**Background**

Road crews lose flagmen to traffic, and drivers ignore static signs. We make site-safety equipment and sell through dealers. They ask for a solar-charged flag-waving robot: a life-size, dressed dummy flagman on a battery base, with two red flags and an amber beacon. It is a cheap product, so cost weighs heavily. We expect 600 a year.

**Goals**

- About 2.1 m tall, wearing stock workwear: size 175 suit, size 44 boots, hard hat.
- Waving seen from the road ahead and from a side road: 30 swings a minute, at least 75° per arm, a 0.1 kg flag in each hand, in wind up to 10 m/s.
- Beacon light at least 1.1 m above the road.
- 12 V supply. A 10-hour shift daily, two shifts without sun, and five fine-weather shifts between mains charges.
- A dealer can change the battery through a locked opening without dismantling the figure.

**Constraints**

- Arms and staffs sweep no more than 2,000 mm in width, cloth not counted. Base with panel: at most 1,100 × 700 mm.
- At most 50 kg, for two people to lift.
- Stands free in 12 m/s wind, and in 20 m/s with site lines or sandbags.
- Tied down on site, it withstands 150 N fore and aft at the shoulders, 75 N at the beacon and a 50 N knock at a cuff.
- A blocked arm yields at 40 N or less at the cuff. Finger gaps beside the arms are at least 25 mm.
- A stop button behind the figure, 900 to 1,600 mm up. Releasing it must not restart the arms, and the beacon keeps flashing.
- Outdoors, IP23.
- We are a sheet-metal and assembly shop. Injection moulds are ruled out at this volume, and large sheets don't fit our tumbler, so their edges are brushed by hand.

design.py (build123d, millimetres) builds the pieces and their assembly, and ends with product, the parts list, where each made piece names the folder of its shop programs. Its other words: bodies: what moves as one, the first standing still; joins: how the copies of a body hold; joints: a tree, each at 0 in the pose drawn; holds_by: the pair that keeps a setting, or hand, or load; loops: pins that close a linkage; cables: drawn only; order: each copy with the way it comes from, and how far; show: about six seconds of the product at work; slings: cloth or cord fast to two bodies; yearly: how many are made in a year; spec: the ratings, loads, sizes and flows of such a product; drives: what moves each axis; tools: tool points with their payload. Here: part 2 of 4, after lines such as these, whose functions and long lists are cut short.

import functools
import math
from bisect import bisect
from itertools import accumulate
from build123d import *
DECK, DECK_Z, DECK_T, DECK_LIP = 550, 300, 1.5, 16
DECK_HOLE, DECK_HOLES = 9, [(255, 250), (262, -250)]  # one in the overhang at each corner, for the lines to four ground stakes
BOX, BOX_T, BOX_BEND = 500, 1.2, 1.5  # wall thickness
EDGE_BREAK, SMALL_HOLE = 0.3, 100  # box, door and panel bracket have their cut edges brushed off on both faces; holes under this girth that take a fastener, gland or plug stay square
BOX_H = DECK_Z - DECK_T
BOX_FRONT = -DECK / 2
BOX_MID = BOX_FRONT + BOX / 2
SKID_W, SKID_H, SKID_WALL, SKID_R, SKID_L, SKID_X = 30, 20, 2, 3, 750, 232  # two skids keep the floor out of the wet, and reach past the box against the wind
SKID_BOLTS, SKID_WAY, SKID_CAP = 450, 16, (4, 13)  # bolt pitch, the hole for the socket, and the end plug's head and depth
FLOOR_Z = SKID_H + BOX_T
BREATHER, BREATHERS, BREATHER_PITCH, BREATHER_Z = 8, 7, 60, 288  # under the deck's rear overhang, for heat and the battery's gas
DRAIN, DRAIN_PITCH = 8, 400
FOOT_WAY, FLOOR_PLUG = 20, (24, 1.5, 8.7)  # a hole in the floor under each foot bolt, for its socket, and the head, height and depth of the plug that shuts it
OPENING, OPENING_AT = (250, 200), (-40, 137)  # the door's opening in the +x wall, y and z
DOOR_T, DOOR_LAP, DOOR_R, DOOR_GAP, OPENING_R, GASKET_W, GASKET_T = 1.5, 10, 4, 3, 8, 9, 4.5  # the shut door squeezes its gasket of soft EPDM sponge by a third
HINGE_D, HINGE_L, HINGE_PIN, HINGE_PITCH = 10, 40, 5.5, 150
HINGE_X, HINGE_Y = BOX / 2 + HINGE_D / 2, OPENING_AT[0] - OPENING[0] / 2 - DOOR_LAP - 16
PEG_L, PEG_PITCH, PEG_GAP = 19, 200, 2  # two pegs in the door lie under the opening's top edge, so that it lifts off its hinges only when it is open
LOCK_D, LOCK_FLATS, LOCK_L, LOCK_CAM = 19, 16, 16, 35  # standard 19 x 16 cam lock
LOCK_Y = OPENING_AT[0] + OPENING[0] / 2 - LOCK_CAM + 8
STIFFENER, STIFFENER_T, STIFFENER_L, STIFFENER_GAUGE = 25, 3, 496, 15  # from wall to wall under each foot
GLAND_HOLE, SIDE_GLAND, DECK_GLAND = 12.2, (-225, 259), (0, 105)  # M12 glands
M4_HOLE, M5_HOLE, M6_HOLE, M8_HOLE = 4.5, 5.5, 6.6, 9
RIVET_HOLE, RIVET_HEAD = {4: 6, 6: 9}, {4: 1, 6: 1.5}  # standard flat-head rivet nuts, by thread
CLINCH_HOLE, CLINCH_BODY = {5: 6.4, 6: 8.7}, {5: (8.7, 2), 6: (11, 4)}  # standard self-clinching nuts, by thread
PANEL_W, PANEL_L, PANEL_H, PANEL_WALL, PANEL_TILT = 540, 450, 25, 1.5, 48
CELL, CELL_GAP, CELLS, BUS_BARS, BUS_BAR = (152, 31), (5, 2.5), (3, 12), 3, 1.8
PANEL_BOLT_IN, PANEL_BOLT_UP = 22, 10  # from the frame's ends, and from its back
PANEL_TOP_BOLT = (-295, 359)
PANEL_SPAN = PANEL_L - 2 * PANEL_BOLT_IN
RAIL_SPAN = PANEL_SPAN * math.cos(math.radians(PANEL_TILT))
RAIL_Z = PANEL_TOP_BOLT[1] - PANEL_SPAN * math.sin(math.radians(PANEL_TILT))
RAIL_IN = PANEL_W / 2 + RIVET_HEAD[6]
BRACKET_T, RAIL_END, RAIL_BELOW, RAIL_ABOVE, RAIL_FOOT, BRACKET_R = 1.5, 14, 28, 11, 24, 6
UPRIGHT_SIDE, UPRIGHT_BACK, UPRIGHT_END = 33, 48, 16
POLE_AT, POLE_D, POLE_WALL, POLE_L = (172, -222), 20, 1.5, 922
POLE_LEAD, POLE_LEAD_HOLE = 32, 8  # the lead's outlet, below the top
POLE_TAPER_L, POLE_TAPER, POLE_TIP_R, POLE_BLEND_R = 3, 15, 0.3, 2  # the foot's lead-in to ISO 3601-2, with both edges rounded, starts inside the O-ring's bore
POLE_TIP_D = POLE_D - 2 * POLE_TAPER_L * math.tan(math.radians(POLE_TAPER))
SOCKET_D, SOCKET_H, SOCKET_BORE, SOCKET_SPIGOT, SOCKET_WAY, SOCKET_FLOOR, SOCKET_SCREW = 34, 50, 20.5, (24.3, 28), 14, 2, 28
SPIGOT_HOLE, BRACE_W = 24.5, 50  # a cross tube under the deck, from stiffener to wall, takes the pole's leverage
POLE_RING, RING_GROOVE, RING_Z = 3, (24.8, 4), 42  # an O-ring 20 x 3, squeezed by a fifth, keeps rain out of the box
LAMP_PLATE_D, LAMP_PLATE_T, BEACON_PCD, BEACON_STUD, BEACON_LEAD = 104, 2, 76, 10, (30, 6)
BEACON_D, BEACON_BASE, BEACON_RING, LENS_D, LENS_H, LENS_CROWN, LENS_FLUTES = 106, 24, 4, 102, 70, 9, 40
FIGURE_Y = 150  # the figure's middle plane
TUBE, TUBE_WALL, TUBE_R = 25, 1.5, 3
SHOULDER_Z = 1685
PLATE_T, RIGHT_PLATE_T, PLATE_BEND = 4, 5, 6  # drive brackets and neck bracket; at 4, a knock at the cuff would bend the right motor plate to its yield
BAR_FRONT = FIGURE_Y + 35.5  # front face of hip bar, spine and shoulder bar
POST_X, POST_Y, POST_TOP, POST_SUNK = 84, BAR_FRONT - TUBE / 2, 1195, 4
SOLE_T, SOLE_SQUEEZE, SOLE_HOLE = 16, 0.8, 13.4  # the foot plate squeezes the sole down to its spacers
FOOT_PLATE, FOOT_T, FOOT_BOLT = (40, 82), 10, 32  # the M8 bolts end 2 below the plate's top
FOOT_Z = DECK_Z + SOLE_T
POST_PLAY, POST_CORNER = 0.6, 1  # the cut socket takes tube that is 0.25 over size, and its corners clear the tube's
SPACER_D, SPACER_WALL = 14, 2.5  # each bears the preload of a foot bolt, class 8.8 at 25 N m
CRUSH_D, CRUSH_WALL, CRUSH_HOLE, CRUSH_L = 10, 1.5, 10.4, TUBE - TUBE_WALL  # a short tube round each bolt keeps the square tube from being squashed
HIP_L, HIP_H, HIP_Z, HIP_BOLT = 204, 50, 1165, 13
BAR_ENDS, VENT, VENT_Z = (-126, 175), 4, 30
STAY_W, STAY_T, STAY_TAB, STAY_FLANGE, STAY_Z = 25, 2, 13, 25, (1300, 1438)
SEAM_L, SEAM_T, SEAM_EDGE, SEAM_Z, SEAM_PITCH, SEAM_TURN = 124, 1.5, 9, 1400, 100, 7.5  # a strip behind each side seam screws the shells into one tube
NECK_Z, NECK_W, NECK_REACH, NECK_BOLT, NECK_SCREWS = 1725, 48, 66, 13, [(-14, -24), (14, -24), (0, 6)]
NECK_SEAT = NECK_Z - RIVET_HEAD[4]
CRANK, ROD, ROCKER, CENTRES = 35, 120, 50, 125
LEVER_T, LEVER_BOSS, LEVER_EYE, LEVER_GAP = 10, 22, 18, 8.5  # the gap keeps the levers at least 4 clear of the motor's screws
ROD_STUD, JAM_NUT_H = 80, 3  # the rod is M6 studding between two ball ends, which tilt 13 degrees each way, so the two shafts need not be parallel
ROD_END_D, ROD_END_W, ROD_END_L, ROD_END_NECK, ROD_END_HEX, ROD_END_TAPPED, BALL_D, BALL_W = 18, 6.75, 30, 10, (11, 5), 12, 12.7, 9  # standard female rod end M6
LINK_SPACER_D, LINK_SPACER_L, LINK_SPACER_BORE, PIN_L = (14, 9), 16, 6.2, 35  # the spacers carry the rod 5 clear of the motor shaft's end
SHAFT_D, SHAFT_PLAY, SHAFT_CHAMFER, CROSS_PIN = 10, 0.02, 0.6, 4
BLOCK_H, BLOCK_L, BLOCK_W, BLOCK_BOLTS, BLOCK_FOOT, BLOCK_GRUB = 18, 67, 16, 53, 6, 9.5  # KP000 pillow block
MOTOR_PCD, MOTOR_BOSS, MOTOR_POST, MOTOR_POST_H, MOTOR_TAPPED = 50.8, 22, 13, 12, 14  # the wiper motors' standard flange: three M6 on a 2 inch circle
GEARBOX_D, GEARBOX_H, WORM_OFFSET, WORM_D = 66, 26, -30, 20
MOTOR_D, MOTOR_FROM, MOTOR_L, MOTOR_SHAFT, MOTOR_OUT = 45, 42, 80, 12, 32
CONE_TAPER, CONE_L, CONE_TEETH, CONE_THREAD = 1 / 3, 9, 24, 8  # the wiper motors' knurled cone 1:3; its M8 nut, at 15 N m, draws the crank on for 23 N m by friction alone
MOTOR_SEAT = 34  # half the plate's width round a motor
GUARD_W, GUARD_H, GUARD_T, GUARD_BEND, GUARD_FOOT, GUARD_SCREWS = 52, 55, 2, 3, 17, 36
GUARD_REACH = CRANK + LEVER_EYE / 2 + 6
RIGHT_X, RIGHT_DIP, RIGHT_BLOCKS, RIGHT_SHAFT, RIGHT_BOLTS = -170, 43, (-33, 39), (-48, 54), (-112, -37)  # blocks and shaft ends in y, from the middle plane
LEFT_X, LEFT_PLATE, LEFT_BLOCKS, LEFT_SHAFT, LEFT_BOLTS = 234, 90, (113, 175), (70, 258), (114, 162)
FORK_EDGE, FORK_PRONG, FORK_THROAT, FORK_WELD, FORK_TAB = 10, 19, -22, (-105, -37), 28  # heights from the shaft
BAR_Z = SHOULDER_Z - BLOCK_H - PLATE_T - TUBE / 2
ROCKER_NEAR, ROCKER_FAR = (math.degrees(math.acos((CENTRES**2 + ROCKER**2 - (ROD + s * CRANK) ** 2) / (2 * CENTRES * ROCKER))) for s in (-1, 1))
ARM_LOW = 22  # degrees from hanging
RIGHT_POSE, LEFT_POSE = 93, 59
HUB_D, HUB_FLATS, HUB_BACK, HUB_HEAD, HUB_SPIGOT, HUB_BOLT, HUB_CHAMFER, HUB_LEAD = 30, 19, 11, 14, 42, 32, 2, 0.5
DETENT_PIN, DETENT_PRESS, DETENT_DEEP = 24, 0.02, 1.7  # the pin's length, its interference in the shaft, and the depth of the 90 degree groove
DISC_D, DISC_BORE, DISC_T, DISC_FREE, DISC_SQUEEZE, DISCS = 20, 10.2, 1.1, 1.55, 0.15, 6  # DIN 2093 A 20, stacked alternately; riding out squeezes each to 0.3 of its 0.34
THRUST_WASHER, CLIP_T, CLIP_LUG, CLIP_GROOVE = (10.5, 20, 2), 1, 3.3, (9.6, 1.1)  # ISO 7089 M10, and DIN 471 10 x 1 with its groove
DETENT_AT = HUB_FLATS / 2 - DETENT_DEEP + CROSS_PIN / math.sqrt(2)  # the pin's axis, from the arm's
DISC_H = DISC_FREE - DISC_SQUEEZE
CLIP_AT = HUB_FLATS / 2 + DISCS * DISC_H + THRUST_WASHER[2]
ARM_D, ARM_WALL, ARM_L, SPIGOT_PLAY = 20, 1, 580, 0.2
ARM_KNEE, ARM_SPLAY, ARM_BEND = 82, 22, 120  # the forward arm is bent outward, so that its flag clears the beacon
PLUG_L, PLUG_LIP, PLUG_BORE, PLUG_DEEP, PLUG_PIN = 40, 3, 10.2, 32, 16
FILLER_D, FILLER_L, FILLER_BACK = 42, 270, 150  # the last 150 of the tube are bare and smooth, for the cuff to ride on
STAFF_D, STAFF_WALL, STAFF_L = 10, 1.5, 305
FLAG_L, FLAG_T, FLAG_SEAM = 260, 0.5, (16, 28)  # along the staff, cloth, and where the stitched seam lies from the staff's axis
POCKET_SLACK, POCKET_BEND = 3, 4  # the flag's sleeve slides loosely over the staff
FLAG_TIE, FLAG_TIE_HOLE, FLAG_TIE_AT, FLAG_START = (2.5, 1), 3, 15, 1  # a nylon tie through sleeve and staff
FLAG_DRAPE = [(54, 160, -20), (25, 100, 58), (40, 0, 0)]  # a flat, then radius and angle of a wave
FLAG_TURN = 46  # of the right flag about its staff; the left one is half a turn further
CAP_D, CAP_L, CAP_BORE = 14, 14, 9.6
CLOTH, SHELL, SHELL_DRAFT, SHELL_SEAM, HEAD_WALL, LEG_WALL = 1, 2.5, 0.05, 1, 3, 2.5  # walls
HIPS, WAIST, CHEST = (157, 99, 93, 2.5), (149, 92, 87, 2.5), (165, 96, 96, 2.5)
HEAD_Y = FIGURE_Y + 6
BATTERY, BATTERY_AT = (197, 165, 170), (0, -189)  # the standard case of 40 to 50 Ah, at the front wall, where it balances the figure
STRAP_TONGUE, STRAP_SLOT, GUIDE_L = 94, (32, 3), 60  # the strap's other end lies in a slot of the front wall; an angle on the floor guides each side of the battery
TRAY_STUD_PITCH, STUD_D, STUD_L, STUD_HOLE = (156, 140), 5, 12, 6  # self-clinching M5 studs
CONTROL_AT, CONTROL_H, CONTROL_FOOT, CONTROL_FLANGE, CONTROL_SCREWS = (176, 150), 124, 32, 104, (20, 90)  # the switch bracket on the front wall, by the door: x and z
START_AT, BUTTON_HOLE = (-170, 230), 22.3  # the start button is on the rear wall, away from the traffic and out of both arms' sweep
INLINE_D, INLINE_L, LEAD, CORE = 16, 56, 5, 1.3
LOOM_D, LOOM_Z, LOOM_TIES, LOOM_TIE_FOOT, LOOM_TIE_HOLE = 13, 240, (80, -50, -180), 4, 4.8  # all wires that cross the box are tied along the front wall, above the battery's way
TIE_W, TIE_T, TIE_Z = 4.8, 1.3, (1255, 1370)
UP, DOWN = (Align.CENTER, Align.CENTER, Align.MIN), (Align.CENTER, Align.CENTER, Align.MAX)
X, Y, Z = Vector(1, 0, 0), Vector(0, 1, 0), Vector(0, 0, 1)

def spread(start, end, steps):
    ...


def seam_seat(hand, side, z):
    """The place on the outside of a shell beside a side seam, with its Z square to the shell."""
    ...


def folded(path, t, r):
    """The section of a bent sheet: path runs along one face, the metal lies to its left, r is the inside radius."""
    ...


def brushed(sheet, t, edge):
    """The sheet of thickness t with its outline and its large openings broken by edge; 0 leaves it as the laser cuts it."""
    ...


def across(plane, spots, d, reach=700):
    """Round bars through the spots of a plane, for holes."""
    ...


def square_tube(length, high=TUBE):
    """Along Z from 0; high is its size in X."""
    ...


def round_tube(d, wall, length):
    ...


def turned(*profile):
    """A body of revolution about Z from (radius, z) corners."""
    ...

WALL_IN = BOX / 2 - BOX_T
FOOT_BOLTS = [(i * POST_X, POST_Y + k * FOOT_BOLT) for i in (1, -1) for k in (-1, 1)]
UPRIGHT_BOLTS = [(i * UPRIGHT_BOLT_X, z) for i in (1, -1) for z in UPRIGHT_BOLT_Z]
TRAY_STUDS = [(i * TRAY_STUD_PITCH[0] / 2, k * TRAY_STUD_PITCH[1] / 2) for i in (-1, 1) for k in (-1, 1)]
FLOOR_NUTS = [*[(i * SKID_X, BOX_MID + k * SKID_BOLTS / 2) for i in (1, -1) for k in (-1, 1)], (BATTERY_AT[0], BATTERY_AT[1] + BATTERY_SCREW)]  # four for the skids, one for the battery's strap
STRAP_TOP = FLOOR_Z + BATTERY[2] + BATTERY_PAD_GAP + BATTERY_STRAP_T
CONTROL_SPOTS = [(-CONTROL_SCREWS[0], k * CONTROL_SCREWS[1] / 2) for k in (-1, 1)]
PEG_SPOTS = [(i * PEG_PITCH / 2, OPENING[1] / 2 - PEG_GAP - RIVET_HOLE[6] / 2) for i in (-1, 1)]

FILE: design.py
def make_box_tub(edge=EDGE_BREAK):
    front, rear, floor = Plane.XZ.offset(-BOX_FRONT), Plane.XZ.offset(-BOX_FRONT - BOX), Plane.XY.offset(SKID_H)
    with BuildPart() as tub:
        with BuildSketch(Plane.YZ):
            add(folded([(BOX_FRONT, BOX_H), (BOX_FRONT, SKID_H), (BOX_FRONT + BOX, SKID_H), (BOX_FRONT + BOX, BOX_H)], BOX_T, BOX_BEND))
        extrude(amount=WALL_IN, both=True)
        add(across(front, UPRIGHT_BOLTS, CLINCH_HOLE[6], 5), mode=Mode.SUBTRACT)
        add(across(front, [(CONTROL_AT[0] + x, CONTROL_AT[1] + z) for x, z in CONTROL_SPOTS], M5_HOLE, 5), mode=Mode.SUBTRACT)
        add(across(front, [(x, LOOM_Z) for x in LOOM_TIES], LOOM_TIE_HOLE, 5), mode=Mode.SUBTRACT)
        with BuildSketch(front):
            with Locations((BATTERY_AT[0], STRAP_TOP)):
                Rectangle(*STRAP_SLOT, align=(Align.CENTER, Align.MAX))
        extrude(amount=5, both=True, mode=Mode.SUBTRACT)
        add(across(rear, [(BREATHER_PITCH * (k - BREATHERS // 2), BREATHER_Z) for k in range(BREATHERS)], BREATHER, 5), mode=Mode.SUBTRACT)
        add(across(rear, [START_AT], BUTTON_HOLE, 5), mode=Mode.SUBTRACT)
        add(across(floor, FLOOR_NUTS, CLINCH_HOLE[6], 5), mode=Mode.SUBTRACT)
        add(across(floor, FOOT_BOLTS, FOOT_WAY, 5), mode=Mode.SUBTRACT)
        with Locations((0, BOX_MID, FLOOR_Z)):
            with GridLocations(DRAIN_PITCH, DRAIN_PITCH, 2, 2):
                Hole(DRAIN / 2, 5)
        if edge:  # drains and breathers stay open
            chamfer(tub.edges().filter_by(GeomType.CIRCLE).filter_by(lambda e: round(2 * e.radius, 1) in (DRAIN, BREATHER)), edge)
    return brushed(tub.part, BOX_T, edge)


def skid_section(inset, z, length):
    """The skid's outline, set in."""
    with BuildPart(mode=Mode.PRIVATE) as prism:
        with BuildSketch(Plane.XY.offset(z)):
            RectangleRounded(SKID_W - 2 * inset, SKID_H - 2 * inset, max(SKID_R - inset, 0.5))
        extrude(amount=length)
    return prism.part


def make_skid():
    """Along Z, about its middle; the wall toward +Y lies against the box."""
    spots = [(0, k * SKID_BOLTS / 2) for k in (-1, 1)]
    with BuildPart() as skid:
        add(skid_section(0, -SKID_L / 2, SKID_L))
        add(skid_section(SKID_WALL, -SKID_L / 2, SKID_L), mode=Mode.SUBTRACT)
        add(across(Plane.XZ, spots, M6_HOLE), mode=Mode.SUBTRACT)
        add(across(Plane.XZ.offset(SKID_H / 2), spots, SKID_WAY, 5), mode=Mode.SUBTRACT)
    return skid.part


def make_skid_cap():
    head, deep = SKID_CAP
    with BuildPart() as cap:
        add(skid_section(0, 0, head))
        fillet(cap.faces().sort_by(Axis.Z)[-1].edges(), 1.6)
        add(skid_section(SKID_WALL + 1.2, -deep, deep))
        for z in spread(2 - deep, -3, 3):  # ribs grip the bore
            add(skid_section(SKID_WALL, z, 0.9))
        add(skid_section(SKID_WALL + 2.8, -deep, deep), mode=Mode.SUBTRACT)
    return cap.part


def make_floor_plug():
    """A blind rubber grommet: its waist is a little over the hole's size, and its lip spreads behind the sheet."""
    (head, high, deep), r = FLOOR_PLUG, FOOT_WAY / 2 + 0.15
    return turned((0, 0), (r - 2, 0), (r - 2, -deep), (r - 1, -deep), (r + 0.6, -BOX_T), (r, -BOX_T), (r, 0), (head / 2, 0), (head / 2 - 1, high), (0, high))


def side_wall():
    """Drawn flat: X is the box's depth, Y its height."""
    with BuildPart(mode=Mode.PRIVATE) as side:
        with BuildSketch() as outline:
            with Locations((BOX_FRONT, SKID_H)):
                Rectangle(BOX, BOX_H - SKID_H, align=Align.MIN)
            fillet(outline.vertices().group_by(Axis.Y)[0], BOX_BEND + BOX_T)
        extrude(amount=BOX_T)
    return side.part


def make_box_side(edge=EDGE_BREAK):
    with BuildPart() as side:
        add(side_wall())
        with Locations(OPENING_AT):
            with Locations(*TRAY_STUDS):
                Hole(STUD_D / 2, 5)
    return brushed(side.part, BOX_T, edge)


def make_door_side(edge=EDGE_BREAK):
    with BuildPart() as side:
        add(side_wall())
        with BuildSketch():
            with Locations(OPENING_AT):
                RectangleRounded(*OPENING, OPENING_R)
            with Locations(SIDE_GLAND):
                Circle(GLAND_HOLE / 2)
        extrude(amount=BOX_T, mode=Mode.SUBTRACT)
    return brushed(side.part, BOX_T, edge)


def make_deck(edge=EDGE_BREAK):
    """Its top is at z = 0. Sides and rear have a lip; the front edge is flush with the box."""
    half, corner = DECK / 2, DECK / 2 - 2 * DECK_T
    with BuildPart() as sides:
        with BuildSketch(Plane.XZ.offset(half)):
            add(folded([(half, -DECK_LIP), (half, 0), (-half, 0), (-half, -DECK_LIP)], DECK_T, DECK_T))
        extrude(amount=-half - corner)
    with BuildPart() as rear:
        with BuildSketch(Plane.YZ):
            add(folded([(half, -DECK_LIP), (half, 0), (0, 0)], DECK_T, DECK_T))
        extrude(amount=corner, both=True)
    with BuildPart() as deck:
        for fold in (sides, rear):
            add(brushed(fold.part, DECK_T, edge))
        for spots, d in (([(i * x, y) for x, y in DECK_HOLES for i in (-1, 1)], DECK_HOLE), (FOOT_BOLTS, M8_HOLE), ([DECK_GLAND], GLAND_HOLE), ([POLE_AT], SPIGOT_HOLE)):
            with Locations(*spots):
                Hole(d / 2, 5)
    return deck.part


STIFFENER_HOLES = [(BOX_MID - y, STIFFENER_GAUGE) for _, y in FOOT_BOLTS[:2]]
BRACE_X = POST_X + STIFFENER_GAUGE
BRACE_L = WALL_IN - BRACE_X


def angle_bar(length):
    with BuildPart(mode=Mode.PRIVATE) as angle:
        with BuildSketch(Plane.YZ):
            Rectangle(STIFFENER, STIFFENER_T, align=Align.MIN)
            Rectangle(STIFFENER_T, STIFFENER, align=Align.MIN)
        extrude(amount=length / 2, both=True)
    return angle.part


def make_stiffener():
    with BuildPart() as angle:
        add(angle_bar(STIFFENER_L))
        add(across(Plane.XY, STIFFENER_HOLES, M8_HOLE, 5), mode=Mode.SUBTRACT)
    return angle.part


def make_pole_brace():
    with BuildPart() as brace:
        add(square_tube(BRACE_L, BRACE_W))
        add(across(Plane.XZ, [(0, POLE_AT[0] - BRACE_X)], SPIGOT_HOLE), mode=Mode.SUBTRACT)
    return brace.part


def make_door(edge=EDGE_BREAK):
    """Drawn flat about the opening's middle. Two tabs on its front edge are welded to the hinges' upper halves."""
    with BuildPart() as door:
        with BuildSketch():
            RectangleRounded(OPENING[0] + 2 * DOOR_LAP, OPENING[1] + 2 * DOOR_LAP, DOOR_R)
            with Locations(*[(HINGE_Y + HINGE_D / 2 - OPENING_AT[0], k * HINGE_PITCH / 2 + 2) for k in (-1, 1)]):
                Rectangle(14, HINGE_L / 2 - 6, align=Align.MIN)
            with BuildSketch(mode=Mode.SUBTRACT):
                with Locations((LOCK_Y - OPENING_AT[0], 0)):
                    Circle(LOCK_D / 2 + 0.1)
                    Rectangle(2 * LOCK_D, LOCK_FLATS + 0.2, mode=Mode.INTERSECT)
            with Locations(*PEG_SPOTS):
                Circle(RIVET_HOLE[6] / 2, mode=Mode.SUBTRACT)
        extrude(amount=DOOR_T)
    return brushed(door.part, DOOR_T, edge)


def make_door_peg():
    """A closed-end rivet nut: it is set from outside, can't be unscrewed and lets no rain in."""
    with BuildPart() as peg:
        add(rivet_nut(6))
        with Locations((0, 0, -PEG_L)):
            Cylinder(RIVET_HOLE[6] / 2, PEG_L - RIVET_NUT[6][1] + 1, align=UP)
        chamfer(peg.edges().sort_by(Axis.Z)[0], 1)
    return peg.part


def make_door_gasket():
    with BuildPart() as gasket:
        with BuildSketch():
            RectangleRounded(OPENING[0] + 2 * GASKET_W, OPENING[1] + 2 * GASKET_W, DOOR_R)
            RectangleRounded(*OPENING, OPENING_R, mode=Mode.SUBTRACT)
        extrude(amount=GASKET_T)
    return gasket.part


def hinge_barrel(way):
    with BuildPart(mode=Mode.PRIVATE) as barrel:
        Cylinder(HINGE_D / 2, HINGE_L / 2, align=UP if way > 0 else DOWN)
        fillet(barrel.edges().filter_by(GeomType.CIRCLE).sort_by(Axis.Z)[-1 if way > 0 else 0], 3.6)
    return barrel.part


def make_hinge_pin():
    with BuildPart() as half:
        add(hinge_barrel(-1))
        Cylinder(HINGE_PIN / 2, 14, align=UP)
        chamfer(half.edges().sort_by(Axis.Z)[-1], 0.8)
    return half.part


def make_hinge_cap():
    with BuildPart() as half:
        add(hinge_barrel(1))
        Cylinder(HINGE_PIN / 2 + 0.1, 15, align=UP, mode=Mode.SUBTRACT)
    return half.part


def hexagon(flats, z, high, bore=0):
    with BuildPart(mode=Mode.PRIVATE) as prism:
        with BuildSketch(Plane.XY.offset(z)):
            RegularPolygon(flats / 2, 6, major_radius=False)
            if bore:
                Circle(bore / 2, mode=Mode.SUBTRACT)
        extrude(amount=high)
    return prism.part


def make_lock_barrel():
    with BuildPart() as barrel:
        Cylinder(LOCK_D / 2, LOCK_L, align=DOWN)
        Box(LOCK_D, LOCK_FLATS, 2 * LOCK_L, mode=Mode.INTERSECT)
        Cylinder(11.5, 2.5, align=UP)
        chamfer(barrel.edges().group_by(Axis.Z)[-1], 1)
        Cylinder(6.55, 3 * LOCK_L, mode=Mode.SUBTRACT)
    return barrel.part


def make_lock_nut():
    return hexagon(22, -DOOR_T - 3, 3, LOCK_D)


CAM_Z, CAM_T, CAM_SQUARE = -LOCK_L - 0.2, 2, 6


def make_lock_plug():
    """The key is withdrawn; the square on the plug's end drives the cam."""
    with BuildPart() as plug:
        add(turned((0, CAM_Z), (6.5, CAM_Z), (6.5, 2.6), (7.5, 2.6), (7.5, 3.4), (0, 3.4)))
        with Locations((0, 0, CAM_Z)):
            Box(CAM_SQUARE, CAM_SQUARE, CAM_T - 0.2, align=DOWN)
            Cylinder(2, 12, mode=Mode.SUBTRACT)
        Box(2, 7.5, 14, mode=Mode.SUBTRACT)  # keyway
    return plug.part


def make_lock_cam():
    """Cranked, so that it bears on the wall behind the opening; its ramped edges draw the door onto the gasket."""
    grip = -DOOR_T - DOOR_GAP - BOX_T - 0.1
    with BuildPart() as cam:
        with BuildSketch(Plane.XZ):
            Polygon((-8, CAM_Z), (-8, CAM_Z - CAM_T), (16, CAM_Z - CAM_T), (21.5, grip - CAM_T), (LOCK_CAM, grip - CAM_T), (LOCK_CAM, grip), (20, grip), (14.5, CAM_Z), align=None)
        extrude(amount=8, both=True)
        with BuildSketch(Plane.YZ.offset(22)):
            for k in (-1, 1):
                Polygon((k * 8, grip), (k * 2, grip), (k * 8, grip - 0.9 * CAM_T), align=None)
        extrude(amount=LOCK_CAM, dir=X, mode=Mode.SUBTRACT)
        Box(CAM_SQUARE + 0.05, CAM_SQUARE + 0.05, 4 * LOCK_L, mode=Mode.SUBTRACT)
    return cam.part


# ---- Panel bracket and panel
def upright(hand):
    """A bent angle: its back is bolted to the box's front, its side carries the panel's top and the rail."""
    side, (y, top) = RAIL_IN + 2 * BRACKET_T, PANEL_TOP_BOLT
    with BuildPart() as angle:
        with BuildSketch(Plane.XY.offset(RAIL_Z - UPRIGHT_END)):
            add(folded([(side, BOX_FRONT - UPRIGHT_SIDE), (side, BOX_FRONT), (side - UPRIGHT_BACK, BOX_FRONT)], BRACKET_T, BRACKET_T))
        extrude(amount=top - RAIL_Z + 2 * UPRIGHT_END)
        fillet(angle.edges().filter_by(Axis.X).group_by(Axis.Y)[0], BRACKET_R)
        with Locations((0, BOX_FRONT - 3 * BRACKET_T, BOX_H)):  # above the deck the panel's corner passes here
            Box(DECK + 10, 10, 200, align=(Align.CENTER, Align.MIN, Align.MIN), mode=Mode.SUBTRACT)
        add(across(Plane.YZ, [(y, top), (y, RAIL_Z)], M6_HOLE), mode=Mode.SUBTRACT)
        add(across(Plane.XZ, UPRIGHT_BOLTS[:2], M6_HOLE), mode=Mode.SUBTRACT)
        if hand < 0:
            mirror(about=Plane.YZ, mode=Mode.REPLACE)
    return angle.part


def make_left_upright(edge=EDGE_BREAK):
    return brushed(upright(1), BRACKET_T, edge)


def make_right_upright(edge=EDGE_BREAK):
    return brushed(upright(-1), BRACKET_T, edge)


def make_rail(edge=EDGE_BREAK):
    """The same on both sides; its inner face is at x = 0 and its bolts at z = 0."""
    with BuildPart() as rail:
        with BuildSketch(Plane.XZ):
            add(folded([(BRACKET_T - RAIL_FOOT, -RAIL_BELOW), (BRACKET_T, -RAIL_BELOW), (BRACKET_T, RAIL_ABOVE)], BRACKET_T, BRACKET_T))
        extrude(amount=RAIL_SPAN / 2 + RAIL_END, both=True)
        fillet(rail.edges().filter_by(Axis.X).group_by(Axis.Z)[-1] + rail.edges().filter_by(Axis.Z).group_by(Axis.X)[0], BRACKET_R)
        add(across(Plane.YZ, [(k * RAIL_SPAN / 2, 0) for k in (-1, 1)], M6_HOLE), mode=Mode.SUBTRACT)
    return brushed(rail.part, BRACKET_T, edge)


GLASS_T, GLASS_ROOM, GLASS_BED, GLASS_NIP, FRAME_FACE, FRAME_BACK = 3.6, 1.5, 1, 0.25, 11, 16  # the pane lies in a silicone channel
GLASS, GLASS_TOP = [side - 2 * (PANEL_WALL + GLASS_ROOM) for side in (PANEL_W, PANEL_L)], PANEL_H - 1.2 - GLASS_BED
GLASS_SLOT = (GLASS_TOP - GLASS_T - GLASS_BED, GLASS_TOP + GLASS_BED)


def make_panel_frame():
    with BuildPart() as frame:
        Box(PANEL_W, PANEL_L, PANEL_H, align=UP)
        for inset, z0, z1 in ((FRAME_BACK, 0, PANEL_WALL), (PANEL_WALL, PANEL_WALL, GLASS_SLOT[0] - PANEL_WALL), (FRAME_FACE, PANEL_WALL, PANEL_H), (PANEL_WALL, *GLASS_SLOT)):
            with Locations((0, 0, z0)):
                Box(PANEL_W - 2 * inset, PANEL_L - 2 * inset, z1 - z0, align=UP, mode=Mode.SUBTRACT)
        add(across(Plane.YZ, [(k * PANEL_SPAN / 2, PANEL_BOLT_UP) for k in (-1, 1)], RIVET_HOLE[6]), mode=Mode.SUBTRACT)
        with Locations(*[Pos(i * PANEL_W / 2, k * PANEL_L / 2, PANEL_H) * Rot(0, 0, 45 * i * k) for i in (-1, 1) for k in (-1, 1)]):  # the mitre at each corner
            Box(3 * FRAME_FACE, 0.5, 0.8, mode=Mode.SUBTRACT)
    return frame.part


def make_panel_cells():
    """Three bus bars run up each column of cells."""
    with BuildPart() as cells:
        with BuildSketch(Plane.XY.offset(GLASS_TOP)):
            with GridLocations(CELL[0] + CELL_GAP[0], CELL[1] + CELL_GAP[1], *CELLS):
                Rectangle(*CELL)
            with GridLocations(CELL[0] + CELL_GAP[0], 0, CELLS[0], 1):
                with GridLocations(CELL[0] / BUS_BARS, 0, BUS_BARS, 1):
                    Rectangle(BUS_BAR, PANEL_L, mode=Mode.SUBTRACT)
        extrude(amount=0.3)
    return cells.part


def make_panel_glass():
    with BuildPart() as glass:
        with Locations((0, 0, GLASS_TOP)):
            Box(*GLASS, GLASS_T, align=DOWN)
    return glass.part


def make_panel_seal():
    with BuildPart() as seal:
        with BuildSketch(Plane.XY.offset(GLASS_SLOT[0])):
            Rectangle(PANEL_W - 2 * PANEL_WALL, PANEL_L - 2 * PANEL_WALL)
            Rectangle(PANEL_W - 2 * FRAME_FACE, PANEL_L - 2 * FRAME_FACE, mode=Mode.SUBTRACT)
        extrude(amount=GLASS_T + 2 * GLASS_BED)
        with Locations((0, 0, GLASS_TOP - GLASS_NIP)):
            Box(*GLASS, GLASS_T - 2 * GLASS_NIP, align=DOWN, mode=Mode.SUBTRACT)
    return seal.part


JUNCTION_AT = Vector(60, 150, GLASS_TOP - GLASS_T)


def make_junction_box():
    with BuildPart() as box:
        Box(70, 60, 18, align=DOWN)
        fillet(box.edges().filter_by(Axis.Z), 4)
        with Locations(Pos(35, 0, -10) * Rot(0, 90, 0)):
            Cylinder(6, 12, align=UP)
    return box.part


# ---- Pole and beacon
def make_pole_socket():
    r, bore, (spigot, deep), way = SOCKET_D / 2, SOCKET_BORE / 2, SOCKET_SPIGOT, SOCKET_WAY / 2
    with BuildPart() as socket:
        add(turned((way, -deep), (spigot / 2 - 0.5, -deep), (spigot / 2, 0.5 - deep), (spigot / 2, 0), (r, 0), (r, SOCKET_H - 1), (r - 1, SOCKET_H), (bore + 1, SOCKET_H), (bore, SOCKET_H - 1), (bore, SOCKET_FLOOR), (way, SOCKET_FLOOR)))
        with Locations((0, 0, RING_Z)):
            Cylinder(RING_GROOVE[0] / 2, RING_GROOVE[1], mode=Mode.SUBTRACT)
        with Locations(Pos(0, 0, SOCKET_SCREW) * Rot(-90, 0, 0)):  # M6 lock screw, from behind
            Cylinder(3, r + 1, align=UP, mode=Mode.SUBTRACT)
    return socket.part


def make_pole_ring():
    with BuildPart() as ring:
        Torus((POLE_D + POLE_RING) / 2, POLE_RING / 2)
    return ring.part


def make_pole():
    r, bore, tip = POLE_D / 2, POLE_D / 2 - POLE_WALL, POLE_TIP_D / 2
    with BuildPart() as pole:
        with BuildSketch(Plane.XZ) as wall:
            Polygon((bore, 0), (tip, 0), (r, POLE_TAPER_L), (r, POLE_L), (bore, POLE_L), align=None)
            for corner, radius in (((tip, 0), POLE_TIP_R), ((r, POLE_TAPER_L), POLE_BLEND_R)):
                fillet(wall.vertices().sort_by_distance(corner)[0], radius)
        revolve(axis=Axis.Z)
        with Locations(Pos(0, 0, POLE_L - POLE_LEAD) * Rot(0, -90, 0)):
            Cylinder(POLE_LEAD_HOLE / 2, POLE_D, align=UP, mode=Mode.SUBTRACT)
    return pole.part


BEACON_STUDS = [(BEACON_PCD / 2 * math.cos(a), BEACON_PCD / 2 * math.sin(a)) for a in (math.radians(90 + 120 * k) for k in range(3))]


def make_lamp_plate():
    with BuildPart() as plate:
        Cylinder(LAMP_PLATE_D / 2, LAMP_PLATE_T, align=UP)
        with Locations(*BEACON_STUDS):
            Hole(M4_HOLE / 2)
        with Locations(BEACON_LEAD):
            Hole(6)
    return plate.part


def make_beacon_base():
    r = BEACON_D / 2
    with BuildPart() as base:
        add(turned((0, 0), (r - 1, 0), (r, 1), (r, BEACON_BASE), (r - 4, BEACON_BASE), (r - 4, 3), (0, 3)))
        with Locations(*BEACON_STUDS):
            Cylinder(5, 12, align=UP)
            Cylinder(2, BEACON_STUD, align=DOWN)  # moulded-in M4 studs
        with Locations(BEACON_LEAD):
            Cylinder(3, 3, align=UP, mode=Mode.SUBTRACT)
    return base.part


def make_beacon_ring():
    return round_tube(BEACON_D, 4, BEACON_RING)


def make_beacon_lens():
    r, ribs = LENS_D / 2, 8
    grooves = [p for z in spread(10, LENS_H - 10, ribs) for p in ((r, z - 1.5), (r - 0.8, z), (r, z + 1.5))]  # Fresnel rings
    with BuildPart() as lens:
        with BuildSketch(Plane.XZ):
            with BuildLine():
                Polyline((0, LENS_H + LENS_CROWN), (0, LENS_H + LENS_CROWN - 2), (20, LENS_H + LENS_CROWN - 3.2), (r - 3, LENS_H - 2), (r - 3, 0), (r, 0), *grooves, (r, LENS_H - 3), (r - 3, LENS_H + 1))
                TangentArc((0, LENS_H + LENS_CROWN), (r - 3, LENS_H + 1), tangent=(1, 0))
            make_face()
        revolve(axis=Axis.Z)
        with BuildSketch(Plane.XY.offset(8)):  # upright flutes cross the rings
            with PolarLocations(r, LENS_FLUTES):
                Rectangle(1, 1, rotation=45)
        extrude(amount=LENS_H - 16, mode=Mode.SUBTRACT)
    return lens.part


def make_beacon_leds():
    """The flasher board with its column of LEDs."""
    with BuildPart() as column:
        Cylinder(22, 8, align=UP)
        add(hexagon(20, 8, 70))
        with Locations(*[Rot(0, 0, 30 + 60 * k) * Pos(11, 0, z) for k in range(6) for z in (40, 54, 68)]):
            Box(2, 5, 5)
    return column.part

def make_lead_bush():
    waist = 1.04 * POLE_LEAD_HOLE / 2
    return turned((LEAD / 2, -4.8), (3.8, -4.8), (4.8, -3), (waist, -3), (waist, 0), (6, 0), (5, 2), (LEAD / 2, 2))


def make_inline_plug():
    """A mated, keyed plug and socket, with ribbed tails and a fluted coupling nut between two seams."""
    r, end, lead = INLINE_D / 2, INLINE_L / 2, LEAD / 2
    half = [(lead, end), (lead + 1, end), (r - 3, end - 10), (r - 1.5, end - 12), (r - 1.5, 9), (r - 2.5, 9), (r - 2.5, 8), (r - 1, 8), (r, 7)]
    with BuildPart() as plug:
        add(turned(*[(x, -z) for x, z in half], *half[::-1]))
        with PolarLocations(r, 12):
            Box(1.2, 1.4, 18, mode=Mode.SUBTRACT)
        with Locations(*[(0, 0, k * (end - z) - 0.4) for k in (-1, 1) for z in (3, 5.5, 8)]):
            add(round_tube(INLINE_D, r - lead - 1, 0.8), mode=Mode.SUBTRACT)
    return plug.part


# ---- Inner frame
def make_foot_plate():
    with BuildPart() as plate:
        with BuildSketch():
            RectangleRounded(*FOOT_PLATE, 16)
            with Locations((0, POST_PLAY / 2)):  # a jig holds the post square against the socket's front wall while it is plug-welded from below
                RectangleRounded(TUBE + POST_PLAY, TUBE + POST_PLAY, POST_CORNER, mode=Mode.SUBTRACT)
            with Locations((0, -FOOT_BOLT), (0, FOOT_BOLT)):
                Circle(4, mode=Mode.SUBTRACT)  # M8
        extrude(amount=FOOT_T)
    return plate.part


def make_sole_spacer():
    return round_tube(SPACER_D, SPACER_WALL, SOLE_T)


POST_Z = FOOT_Z + POST_SUNK
SPINE_Z = HIP_Z + HIP_H / 2
BAR_Y = BAR_FRONT + TUBE / 2
BAR_BOLTS = [*RIGHT_BOLTS, -NECK_BOLT, NECK_BOLT]


def crush_holes(plane, spots):
    """Bolt holes across a square tube; the wall on the plane is opened up for the crush tubes."""
    return [across(plane, spots, M6_HOLE), across(plane, spots, CRUSH_HOLE, 5)]


FRONT_WALL, SIDE_WALL = Plane.XZ.offset(TUBE / 2), Plane.YZ.offset(-TUBE / 2)


def make_crush_tube():
    return round_tube(CRUSH_D, CRUSH_WALL, CRUSH_L)


def make_leg_post():
    with BuildPart() as post:
        add(square_tube(POST_TOP - POST_Z))
        add(crush_holes(FRONT_WALL, [(0, HIP_Z + k * HIP_BOLT - POST_Z) for k in (-1, 1)]), mode=Mode.SUBTRACT)
    return post.part


def make_hip_bar():
    with BuildPart() as bar:
        add(square_tube(HIP_L, HIP_H))
        add(crush_holes(FRONT_WALL, [(k * HIP_BOLT, HIP_L / 2 + i * POST_X) for i in (-1, 1) for k in (-1, 1)]), mode=Mode.SUBTRACT)
    return bar.part


def make_spine():
    with BuildPart() as spine:
        add(square_tube(BAR_Z - TUBE / 2 - SPINE_Z))
        with Locations(Pos(0, 0, VENT_Z) * Rot(-90, 0, 0)):  # vent and drain
            Cylinder(VENT / 2, TUBE, align=UP, mode=Mode.SUBTRACT)
    return spine.part


def make_shoulder_bar():
    with BuildPart() as bar:
        add(square_tube(BAR_ENDS[1] - BAR_ENDS[0]))
        add(crush_holes(FRONT_WALL, [(0, x - BAR_ENDS[0]) for x in BAR_BOLTS]), mode=Mode.SUBTRACT)
        add(crush_holes(SIDE_WALL, [(0, x - BAR_ENDS[0]) for x in LEFT_BOLTS]), mode=Mode.SUBTRACT)
    return bar.part


STAY_REACH = CHEST[1] - CLOTH - SHELL - RIVET_HEAD[4]


def make_shell_stay():
    """An angle, welded to the spine's side; its flange takes a push from the side, and a rivet nut in each end tab takes one torso shell."""
    side, low = TUBE / 2 + STAY_T, -STAY_W / 2 - 2 * STAY_T
    with BuildPart() as stay:
        with BuildSketch():
            add(folded([(-STAY_TAB, -STAY_REACH), (side, -STAY_REACH), (side, STAY_REACH), (-STAY_TAB, STAY_REACH)], STAY_T, STAY_T))
        extrude(amount=STAY_W / 2, both=True)
        with BuildSketch(Plane.XZ):
            add(folded([(TUBE / 2, 0), (TUBE / 2, low), (TUBE / 2 + STAY_FLANGE, low)], STAY_T, STAY_T))
        extrude(amount=STAY_REACH - 4 * STAY_T, both=True)
        add(across(Plane.XZ, [(0, 0)], RIVET_HOLE[4]), mode=Mode.SUBTRACT)
    return stay.part


def strip_seat(hand, side, z):
    return seam_seat(hand, side, z).offset(-SHELL - RIVET_HEAD[4] - 0.05)


def make_seam_strip():
    """Bent to the shallow V in which the shells meet; drawn on the figure's left, about the figure's axis."""
    wing = strip_seat(1, 1, SEAM_Z)
    way = Z.cross(wing.z_dir)
    ridge, edge = wing.origin - way * (wing.origin.Y / way.Y), wing.origin + way * SEAM_EDGE
    with BuildPart() as strip:
        with BuildSketch(Plane.XY.offset(SEAM_Z)):
            add(folded([(edge.X, -edge.Y), (ridge.X, 0), (edge.X, edge.Y)], SEAM_T, SEAM_T))
        extrude(amount=SEAM_L / 2, both=True)
        with Locations(*[strip_seat(1, side, SEAM_Z + k * SEAM_PITCH / 2) for side in (-1, 1) for k in (-1, 1)]):
            Cylinder(RIVET_HOLE[4] / 2, 12, mode=Mode.SUBTRACT)
    return strip.part


def make_cable_tie():
    """Drawn tight round the spine and the body lead on its front face."""
    corner = TUBE / 2 - TUBE_R
    with BuildPart() as tie:
        for grow, mode in ((TUBE_R + TIE_T, Mode.ADD), (TUBE_R, Mode.SUBTRACT)):
            with BuildSketch():
                Polygon((corner, -corner), (corner, corner), (-corner, corner), (-corner, -corner), (0, -corner - LEAD), align=None)
                offset(amount=grow)
            extrude(amount=TIE_W / 2, both=True, mode=mode)
        with Locations((0, TUBE / 2)):
            Box(8, 5.6, 7.9, align=(Align.CENTER, Align.MIN, Align.CENTER))
    return tie.part


def make_neck_bracket():
    """About the head's axis."""
    face = BAR_FRONT - HEAD_Y
    with BuildPart() as bracket:
        with BuildSketch(Plane.YZ):
            add(folded([(face, BAR_Z - TUBE / 2), (face, NECK_SEAT), (face - NECK_REACH, NECK_SEAT)], PLATE_T, PLATE_BEND))
        extrude(amount=NECK_W / 2, both=True)
        add(across(Plane.XZ, [(i * NECK_BOLT, BAR_Z) for i in (-1, 1)], M6_HOLE), mode=Mode.SUBTRACT)
        add(across(Plane.XY.offset(NECK_SEAT), NECK_SCREWS, M4_HOLE, 5), mode=Mode.SUBTRACT)
    return bracket.part


# ---- Shoulder drives. Each has its own axes: Z along the shoulder shaft and away from the motor plate, X toward the motor's shaft
RIGHT_DRIVE = Plane((RIGHT_X, BAR_FRONT - PLATE_T, SHOULDER_Z), X.rotate(Axis.Y, RIGHT_DIP), -Y).location
LEFT_DRIVE = Plane((LEFT_PLATE, FIGURE_Y, SHOULDER_Z), -Z, -X).location
RIGHT_MOTOR = RIGHT_DRIVE * Pos(CENTRES, 0, -PLATE_T) * Rot(0, 0, 90 + RIGHT_DIP)  # both motor cans hang down
LEFT_MOTOR = LEFT_DRIVE * Pos(CENTRES, 0, -PLATE_T) * Rot(0, 0, 180)
MOTOR_SCREWS = [(MOTOR_PCD / 2 * math.cos(a), MOTOR_PCD / 2 * math.sin(a)) for a in (math.radians(120 * k) for k in range(3))]
MOTOR_BACK = Vector(-MOTOR_FROM - MOTOR_L, WORM_OFFSET, -MOTOR_POST_H - GEARBOX_H / 2)  # the middle of the can's end
RIGHT_ROCK, LEFT_ROCK = ROCKER_FAR - (RIGHT_POSE - ARM_LOW), ROCKER_NEAR + LEFT_POSE - ARM_LOW
RIGHT_CLOCK, LEFT_CLOCK = 270 + RIGHT_DIP - ARM_LOW - ROCKER_FAR, ARM_LOW - ROCKER_NEAR  # from each rocker to its arm
RIGHT_HUB, LEFT_HUB = BAR_FRONT - PLATE_T - FIGURE_Y, LEFT_PLATE - LEFT_X  # the arms' places along their shafts
ROCKER_MID = LEVER_GAP + LEVER_T / 2
GUARD_SPOTS = [(-GUARD_REACH - GUARD_T - GUARD_FOOT + 7, k * GUARD_SCREWS / 2) for k in (-1, 1)]
PLATE_END = GUARD_REACH + GUARD_T + GUARD_FOOT  # below the motor's shaft
ROD_Z = LEVER_GAP + LEVER_T + LINK_SPACER_L + BALL_W / 2


def motor_holes(place):
    with BuildPart(mode=Mode.PRIVATE) as bars:
        with Locations(place):
            Cylinder(MOTOR_BOSS / 2 + 0.25, 12)  # the pilot for the gearbox's boss
            with Locations(*MOTOR_SCREWS):
                Cylinder(M6_HOLE / 2, 12)
            with Locations(*GUARD_SPOTS):
                Cylinder(2, 12)  # M4
    return bars.part


PLATE_BACK = BAR_FRONT - FIGURE_Y  # of the right motor plate, from the middle plane
TAB_Z = sum(FORK_WELD) / 2


def make_bearing_fork():
    """About the right shoulder's middle: a prong for each pillow block, with the rocker between them. The motor plate's tab locates it for welding."""
    front, rear, ear, low = RIGHT_BLOCKS[0] - FORK_EDGE, RIGHT_BLOCKS[1] + FORK_EDGE, BLOCK_L / 2 + 3, FORK_WELD[0] - PLATE_T
    with BuildPart() as fork:
        with BuildSketch(Plane.YZ.offset(BLOCK_H)) as outline:
            Polygon((front, ear), (front, -ear - 8), (PLATE_BACK - 18, low), (PLATE_BACK + 6, low), (rear, -ear), (rear, ear), (rear - FORK_PRONG, ear), (rear - FORK_PRONG, FORK_THROAT),
                    (front + FORK_PRONG, FORK_THROAT), (front + FORK_PRONG, ear), align=None)
            fillet(outline.vertices(), 4)
            with Locations(*[(y, k * BLOCK_BOLTS / 2) for y in RIGHT_BLOCKS for k in (-1, 1)]):
                Circle(M6_HOLE / 2, mode=Mode.SUBTRACT)
            with Locations((PLATE_BACK - RIGHT_PLATE_T / 2, TAB_Z)):
                Rectangle(RIGHT_PLATE_T + 0.4, FORK_TAB + 0.4, mode=Mode.SUBTRACT)
        extrude(amount=PLATE_T)
    return fork.part


def make_right_motor_plate():
    """About the right shoulder's middle; it hangs on the shoulder bar's front face, behind the linkage."""
    place = Pos(RIGHT_X, FIGURE_Y, SHOULDER_Z).inverse() * RIGHT_MOTOR
    motor, bar, (low, high) = place.position, BAR_Z - SHOULDER_Z, FORK_WELD
    start, notch, end = BLOCK_H + PLATE_T, RIGHT_BOLTS[0] - RIGHT_X - 11, RIGHT_BOLTS[1] - RIGHT_X + 11
    with BuildPart() as plate:
        with BuildSketch(Plane.XZ.offset(-PLATE_BACK)) as outline:
            Polygon((start, low), (motor.X - MOTOR_SEAT, motor.Z - PLATE_END), (motor.X + MOTOR_SEAT, motor.Z - PLATE_END), (end, bar - TUBE), (end, bar + TUBE / 2), (notch, bar + TUBE / 2), (notch, high), (start, high), align=None)
            fillet(outline.vertices().filter_by(lambda v: v.X > start + 0.1), 4)
            with Locations((start - PLATE_T / 2, TAB_Z)):
                Rectangle(PLATE_T, FORK_TAB)
            with Locations(*[(x - RIGHT_X, bar) for x in RIGHT_BOLTS]):
                Circle(M6_HOLE / 2, mode=Mode.SUBTRACT)
        extrude(amount=RIGHT_PLATE_T)
        add(motor_holes(place), mode=Mode.SUBTRACT)
    return plate.part


def make_left_bracket():
    """About the shaft at the motor plate: a shelf for the two pillow blocks, and the motor plate that hangs from it."""
    home = Pos(LEFT_PLATE, FIGURE_Y, SHOULDER_Z).inverse()
    start, wide, end = PLATE_T + PLATE_BEND, MOTOR_SEAT, LEFT_BLOCKS[1] - LEFT_PLATE + 10
    back = BAR_FRONT + TUBE - FIGURE_Y
    with BuildPart() as bracket:
        with BuildSketch(Plane.XZ):
            add(folded([(start + 1, -BLOCK_H), (0, -BLOCK_H), (0, -CENTRES - PLATE_END)], PLATE_T, PLATE_BEND))
        extrude(amount=wide, both=True)
        with BuildSketch(Plane.XY.offset(-BLOCK_H)) as shelf:
            Polygon((start, -wide), (end, -wide), (end, wide), (BAR_ENDS[1] - LEFT_PLATE, back), (start + 4, back), (start + 4, wide), (start, wide), align=None)
            fillet(shelf.vertices().filter_by(lambda v: v.X > start + 0.1), 2.5)
            with Locations(*[(x - LEFT_PLATE, k * BLOCK_BOLTS / 2) for x in LEFT_BLOCKS for k in (-1, 1)], *[(x - LEFT_PLATE, BAR_Y - FIGURE_Y) for x in LEFT_BOLTS]):
                Circle(M6_HOLE / 2, mode=Mode.SUBTRACT)
        extrude(amount=-PLATE_T)
        add(motor_holes(home * LEFT_MOTOR), mode=Mode.SUBTRACT)
    return bracket.part


def make_crank_guard():
    """A bent shield that keeps cloth and wires out of the crank. It is drawn about the motor's shaft, on the plate's face."""
    riser = -GUARD_REACH
    with BuildPart() as guard:
        with BuildSketch(Plane.XZ):
            add(folded([(-PLATE_END, 0), (riser, 0), (riser, GUARD_H), (riser + 2 * GUARD_T + GUARD_BEND, GUARD_H)], GUARD_T, GUARD_BEND))
        extrude(amount=GUARD_W / 2, both=True)
        with BuildSketch(Plane.XY.offset(GUARD_H)):
            Circle(GUARD_REACH)
            with Locations((riser + 2 * GUARD_T + GUARD_BEND, 0)):
                Rectangle(GUARD_REACH / 2, GUARD_W, align=(Align.MIN, Align.CENTER))
                Rectangle(GUARD_REACH, 2 * GUARD_REACH, align=(Align.MAX, Align.CENTER), mode=Mode.SUBTRACT)
        extrude(amount=GUARD_T)
        add(across(Plane.XY, GUARD_SPOTS, M4_HOLE, 5), mode=Mode.SUBTRACT)
    return guard.part


def link_outline(length, big, small):
    with BuildSketch(mode=Mode.PRIVATE) as outline:
        lean = math.degrees(math.asin((big - small) / 2 / length))
        with BuildLine():
            boss = CenterArc((0, 0), big / 2, 90 - lean, 180 + 2 * lean)
            eye = CenterArc((length, 0), small / 2, lean - 90, 180 - 2 * lean)
            Line(boss @ 1, eye @ 0)
            Line(eye @ 1, boss @ 0)
        make_face()
    return outline.sketch


def lever(length):
    with BuildPart(mode=Mode.PRIVATE) as arm:
        with BuildSketch():
            add(link_outline(length, LEVER_BOSS, LEVER_EYE))
            with Locations((length, 0)):
                Circle(3, mode=Mode.SUBTRACT)  # M6 for the link pin
        extrude(amount=LEVER_T)
    return arm.part


def cone_d(up):
    """The motor shaft's cone, at a height above the crank's underside."""
    return MOTOR_SHAFT - CONE_TAPER * up


def make_crank():
    with BuildPart() as crank:
        add(lever(CRANK))
        Cone(cone_d(0) / 2, cone_d(LEVER_T) / 2, LEVER_T, align=UP, mode=Mode.SUBTRACT)  # the shaft's knurl bites into this bore
    return crank.part


def make_rocker():
    with BuildPart() as rocker:
        add(lever(ROCKER))
        Hole(SHAFT_D / 2)  # reamed H7
        add(across(Plane.XZ, [(0, LEVER_T / 2)], CROSS_PIN), mode=Mode.SUBTRACT)
    return rocker.part


def make_rod():
    r, end = 3, -ROD_STUD
    return turned((0, end), (r - 0.6, end), (r, end + 0.6), (r, 0), (0, 0))


def make_link_spacer():
    (foot, top), bore = (d / 2 for d in LINK_SPACER_D), LINK_SPACER_BORE / 2
    return turned((bore, 0), (foot, 0), (foot, LINK_SPACER_L / 2), (top, LINK_SPACER_L - 2), (top, LINK_SPACER_L), (bore, LINK_SPACER_L))


def detent_places(hub):
    """Along a shaft whose hub is there: the detent's pin, on the rocker's side, and the middle of the circlip's groove, on the other."""
    out = math.copysign(1, hub - ROCKER_MID)
    return hub - out * DETENT_AT, hub + out * (CLIP_AT + CLIP_T - CLIP_GROOVE[1] / 2)


def shoulder_shaft(start, end, hub, clock):
    """In its drive's axes, with the rocker toward X. The second cross hole is reamed for the detent's pin, and clocks the arm."""
    r, c, (pin, groove) = (SHAFT_D - SHAFT_PLAY) / 2, SHAFT_CHAMFER, detent_places(hub)
    with BuildPart() as shaft:
        add(turned((0, start), (r - c, start), (r, start + c), (r, end - c), (r - c, end), (0, end)))
        with Locations(Pos(0, 0, ROCKER_MID) * Rot(90, 0, 0)):
            Cylinder(CROSS_PIN / 2, 2 * SHAFT_D, mode=Mode.SUBTRACT)
        with Locations(Pos(0, 0, pin) * Rot(0, 0, clock) * Rot(90, 0, 0)):
            Cylinder((CROSS_PIN - DETENT_PRESS) / 2, 2 * SHAFT_D, mode=Mode.SUBTRACT)
        with Locations((0, 0, groove - CLIP_GROOVE[1] / 2)):
            add(washer(CLIP_GROOVE[0], 2 * SHAFT_D, CLIP_GROOVE[1]), mode=Mode.SUBTRACT)
    return shaft.part


RIGHT_SHAFT_ENDS = [RIGHT_HUB - y for y in RIGHT_SHAFT[::-1]]
LEFT_SHAFT_ENDS = [LEFT_PLATE - x for x in LEFT_SHAFT[::-1]]


def make_right_shaft():
    return shoulder_shaft(*RIGHT_SHAFT_ENDS, RIGHT_HUB, RIGHT_CLOCK)


def make_left_shaft():
    return shoulder_shaft(*LEFT_SHAFT_ENDS, LEFT_HUB, LEFT_CLOCK)


SPIGOT_D = ARM_D - 2 * ARM_WALL - SPIGOT_PLAY


def make_arm_hub():
    """The arm runs along Z, the shoulder shaft along X. The flat toward +X has the detent's groove, the other bears the springs."""
    r, s, end = HUB_D / 2, SPIGOT_D / 2, HUB_HEAD + HUB_SPIGOT
    with BuildPart() as hub:
        add(turned((0, -HUB_BACK), (r - HUB_CHAMFER, -HUB_BACK), (r, HUB_CHAMFER - HUB_BACK), (r, HUB_HEAD), (s, HUB_HEAD), (s, end - 1), (s - 1, end), (0, end)))
        Box(HUB_FLATS, 2 * HUB_D, 3 * end, mode=Mode.INTERSECT)
        with Locations(*[Plane(X * k * HUB_FLATS / 2, z_dir=X * k) for k in (-1, 1)]):
            CounterSinkHole(SHAFT_D / 2, SHAFT_D / 2 + HUB_LEAD, HUB_FLATS / 2 + 1, 90)  # reamed H7
        with BuildSketch(Plane.XZ):
            with Locations((HUB_FLATS / 2, 0)):
                RegularPolygon(DETENT_DEEP, 4)
        extrude(amount=HUB_D, both=True, mode=Mode.SUBTRACT)
        add(across(Plane.YZ, [(0, HUB_BOLT)], 5), mode=Mode.SUBTRACT)  # M5 for the arm's screw
    return hub.part


def make_detent_pin():
    with BuildPart() as pin:
        Cylinder(CROSS_PIN / 2, DETENT_PIN)
        chamfer(pin.edges().filter_by(GeomType.CIRCLE), 0.4)
    return pin.part


def make_disc_spring():
    """As fitted, about its middle."""
    low, high = -DISC_H / 2, DISC_H / 2
    return turned((DISC_D / 2, low), (DISC_D / 2, low + DISC_T), (DISC_BORE / 2, high), (DISC_BORE / 2, high - DISC_T))


def make_circlip():
    r = CLIP_GROOVE[0] / 2
    with BuildPart() as ring:
        with BuildSketch():
            with Locations((0, 0.4)):
                Circle(r + 1.4)
            Rectangle(8.4, 2 * r, align=(Align.CENTER, Align.MAX))
            Circle(r + CLIP_LUG, mode=Mode.INTERSECT)
            Circle(r, mode=Mode.SUBTRACT)
            Rectangle(2.4, 2 * r, align=(Align.CENTER, Align.MAX), mode=Mode.SUBTRACT)
            with Locations((-2.7, -6), (2.7, -6)):  # for the pliers
                Circle(0.75, mode=Mode.SUBTRACT)
        extrude(amount=CLIP_T)
    return ring.part


ARM_TUBE_END = ARM_L - PLUG_LIP
LEFT_FOREARM = Pos(0, 0, ARM_KNEE) * Rot(0, ARM_SPLAY, 0) * Pos(0, 0, -ARM_KNEE)


def arm_holes(forearm, way):
    """One wall is drilled for the hub's screw, toward +X or -X, and both for the staff's pin."""
    with BuildPart(mode=Mode.PRIVATE) as bars:
        with Locations(Pos(0, 0, HUB_BOLT) * Rot(0, 90 * way, 0)):
            Cylinder(M5_HOLE / 2, ARM_D, align=UP)
        with Locations(forearm * Pos(0, 0, ARM_L - PLUG_PIN) * Rot(90, 0, 0)):
            Cylinder(CROSS_PIN / 2, 2 * ARM_D)
    return bars.part


def make_right_arm_tube():
    with BuildPart() as tube:
        with Locations((0, 0, HUB_HEAD)):
            add(round_tube(ARM_D, ARM_WALL, ARM_TUBE_END - HUB_HEAD))
        add(arm_holes(Pos(), -1), mode=Mode.SUBTRACT)
    return tube.part


def make_left_arm_tube():
    with BuildPart() as tube:
        with BuildLine():
            FilletPolyline((0, 0, HUB_HEAD), (0, 0, ARM_KNEE), (LEFT_FOREARM * Pos(0, 0, ARM_TUBE_END)).position, radius=ARM_BEND)
        with BuildSketch(Plane.XY.offset(HUB_HEAD)):
            Circle(ARM_D / 2)
            Circle(ARM_D / 2 - ARM_WALL, mode=Mode.SUBTRACT)
        sweep()
        add(arm_holes(LEFT_FOREARM, 1), mode=Mode.SUBTRACT)
    return tube.part


def make_staff_plug():
    """Its outer face is at z = 0. One spring pin passes through tube, plug and staff, and lies flush, so that the cuff can't catch on it."""
    r, s, bore = ARM_D / 2, SPIGOT_D / 2, PLUG_BORE / 2
    with BuildPart() as plug:
        add(turned((0, -PLUG_L), (s - 1, -PLUG_L), (s, 1 - PLUG_L), (s, -PLUG_LIP), (r, -PLUG_LIP), (r, -0.5), (r - 0.5, 0), (bore + 0.5, 0), (bore, -0.5), (bore, -PLUG_DEEP), (0, -PLUG_DEEP - 0.6 * bore)))
        add(across(Plane.XZ, [(0, -PLUG_PIN)], CROSS_PIN), mode=Mode.SUBTRACT)
    return plug.part


def make_sleeve_filler():
    return round_tube(FILLER_D, (FILLER_D - ARM_D) / 2, FILLER_L)


STAFF_TIE = PLUG_DEEP + FLAG_START + FLAG_TIE_AT


def make_staff():
    with BuildPart() as staff:
        add(round_tube(STAFF_D, STAFF_WALL, STAFF_L))
        add(across(Plane.XZ, [(0, PLUG_DEEP - PLUG_PIN)], CROSS_PIN), mode=Mode.SUBTRACT)
        with Locations(Pos(0, 0, STAFF_TIE) * Rot(0, 0, FLAG_TURN) * Rot(90, 0, 0)):
            Cylinder(FLAG_TIE_HOLE / 2, 2 * STAFF_D, mode=Mode.SUBTRACT)
    return staff.part


def make_staff_cap():
    return turned((0, 2), (0, 0), (CAP_BORE / 2, 0), (CAP_BORE / 2, 2 - CAP_L), (CAP_D / 2, 2 - CAP_L), (CAP_D / 2, 0.5), (CAP_D / 2 - 1.5, 2))


def make_flag():
    """The staff is Z. The cloth begins between the sleeve's lips, and streams toward X in two waves."""
    with BuildPart() as flag:
        with BuildSketch():
            with BuildLine():
                at, way = X * FLAG_SEAM[0], X
                for flat, radius, angle in FLAG_DRAPE:
                    edge = Line(at, at + way * flat)
                    if angle:
                        edge = JernArc(edge @ 1, way, radius, angle)
                    at, way = edge @ 1, edge % 1
            trace(line_width=FLAG_T)
        extrude(amount=FLAG_L)
    return flag.part


def make_flag_sleeve():
    """A band folded round the staff. Two rows of stitches join both its lips to the flag between them."""
    r, lip = STAFF_D / 2, FLAG_T / 2
    half = [(FLAG_SEAM[1], lip), (FLAG_SEAM[0], lip), (r, r), (-r - POCKET_SLACK, r)]
    with BuildPart() as sleeve:
        with BuildSketch():
            add(folded([*[(x, -y) for x, y in half], *half[::-1]], FLAG_T, POCKET_BEND))
        extrude(amount=FLAG_L)
        add(across(Plane.XZ, [(0, FLAG_TIE_AT)], FLAG_TIE_HOLE), mode=Mode.SUBTRACT)
    return sleeve.part


def make_flag_tie():
    """Through staff and sleeve, and round the sleeve's fold."""
    wide, t = FLAG_TIE
    long, high = STAFF_D / 2 + POCKET_SLACK + FLAG_T - t / 2, STAFF_D + 2 * FLAG_T
    with BuildPart() as tie:
        for grow, mode in ((t, Mode.ADD), (0, Mode.SUBTRACT)):
            with BuildSketch() as loop:
                with Locations((-(long + t) / 2, 0)):
                    Rectangle(long + 2 * grow, high + 2 * grow)
                fillet(loop.vertices().group_by(Axis.X)[0], POCKET_BEND + FLAG_T + grow)
            extrude(amount=wide / 2, both=True, mode=mode)
        with Locations((0, high / 2)):
            Box(4.5, 3.5, 4.5, align=(Align.CENTER, Align.MIN, Align.CENTER))
    return tie.part


CONE_Z = PLATE_T + LEVER_GAP  # above the gearbox's posts


def make_gearmotor():
    """Wheel housing, worm housing and motor can; the three posts end at z = 0 and the can lies toward -X."""
    with BuildPart() as motor:
        with Locations((0, 0, -MOTOR_POST_H)):
            Cylinder(GEARBOX_D / 2, GEARBOX_H, align=DOWN)
        chamfer(motor.edges().filter_by(GeomType.CIRCLE), 1.5)
        with Locations((0, 0, -MOTOR_POST_H - 2)):
            Cylinder(MOTOR_BOSS / 2, MOTOR_POST_H + 4, align=UP)
            with Locations(*MOTOR_SCREWS):
                Cylinder(MOTOR_POST / 2, MOTOR_POST_H + 2, align=UP)
        with Locations(Pos(MOTOR_BACK) * Rot(0, 90, 0)):
            Cylinder(MOTOR_D / 2, MOTOR_L, align=UP)
            Cylinder(WORM_D / 2, MOTOR_L + MOTOR_FROM + GEARBOX_D / 2, align=UP)
            Cylinder(7, 3, align=DOWN)  # the armature's rear bearing
        with Locations(*[MOTOR_BACK + (-4, k * 14, 0) for k in (-1, 1)]):
            Box(8, 0.8, 6.3)  # supply tabs
        with Locations(*MOTOR_SCREWS):
            Cylinder(3, MOTOR_TAPPED, align=DOWN, mode=Mode.SUBTRACT)
        Cylinder(MOTOR_SHAFT / 2 + 0.05, 2 * MOTOR_POST_H + 0.2, mode=Mode.SUBTRACT)
    return motor.part


def make_gearmotor_shaft():
    """The cone ends 1 short of the crank's top, so that the nut draws the crank tight."""
    r, top, thread = MOTOR_SHAFT / 2, CONE_Z + CONE_L, CONE_THREAD / 2
    with BuildPart() as shaft:
        add(turned((0, -MOTOR_POST_H), (r, -MOTOR_POST_H), (r, CONE_Z), (cone_d(CONE_L) / 2, top), (thread, top), (thread, MOTOR_OUT - 0.8), (thread - 0.8, MOTOR_OUT), (0, MOTOR_OUT)))
        with PolarLocations(cone_d(CONE_L / 2) / 2, CONE_TEETH):  # the knurl
            with Locations(Pos(0, 0, CONE_Z + CONE_L / 2) * Rot(0, -math.degrees(math.atan(CONE_TAPER / 2)), 45)):
                Box(0.5, 0.5, CONE_L + 2, mode=Mode.SUBTRACT)
    return shaft.part


def make_crank_nut():
    with BuildPart() as flanged:
        add(hexagon(HEX_FLATS[8], 0, 8, CONE_THREAD))
        add(turned((CONE_THREAD / 2, 0), (8.95, 0), (8.95, 1.2), (6.4, 2.3), (CONE_THREAD / 2, 2.3)))
    return flanged.part
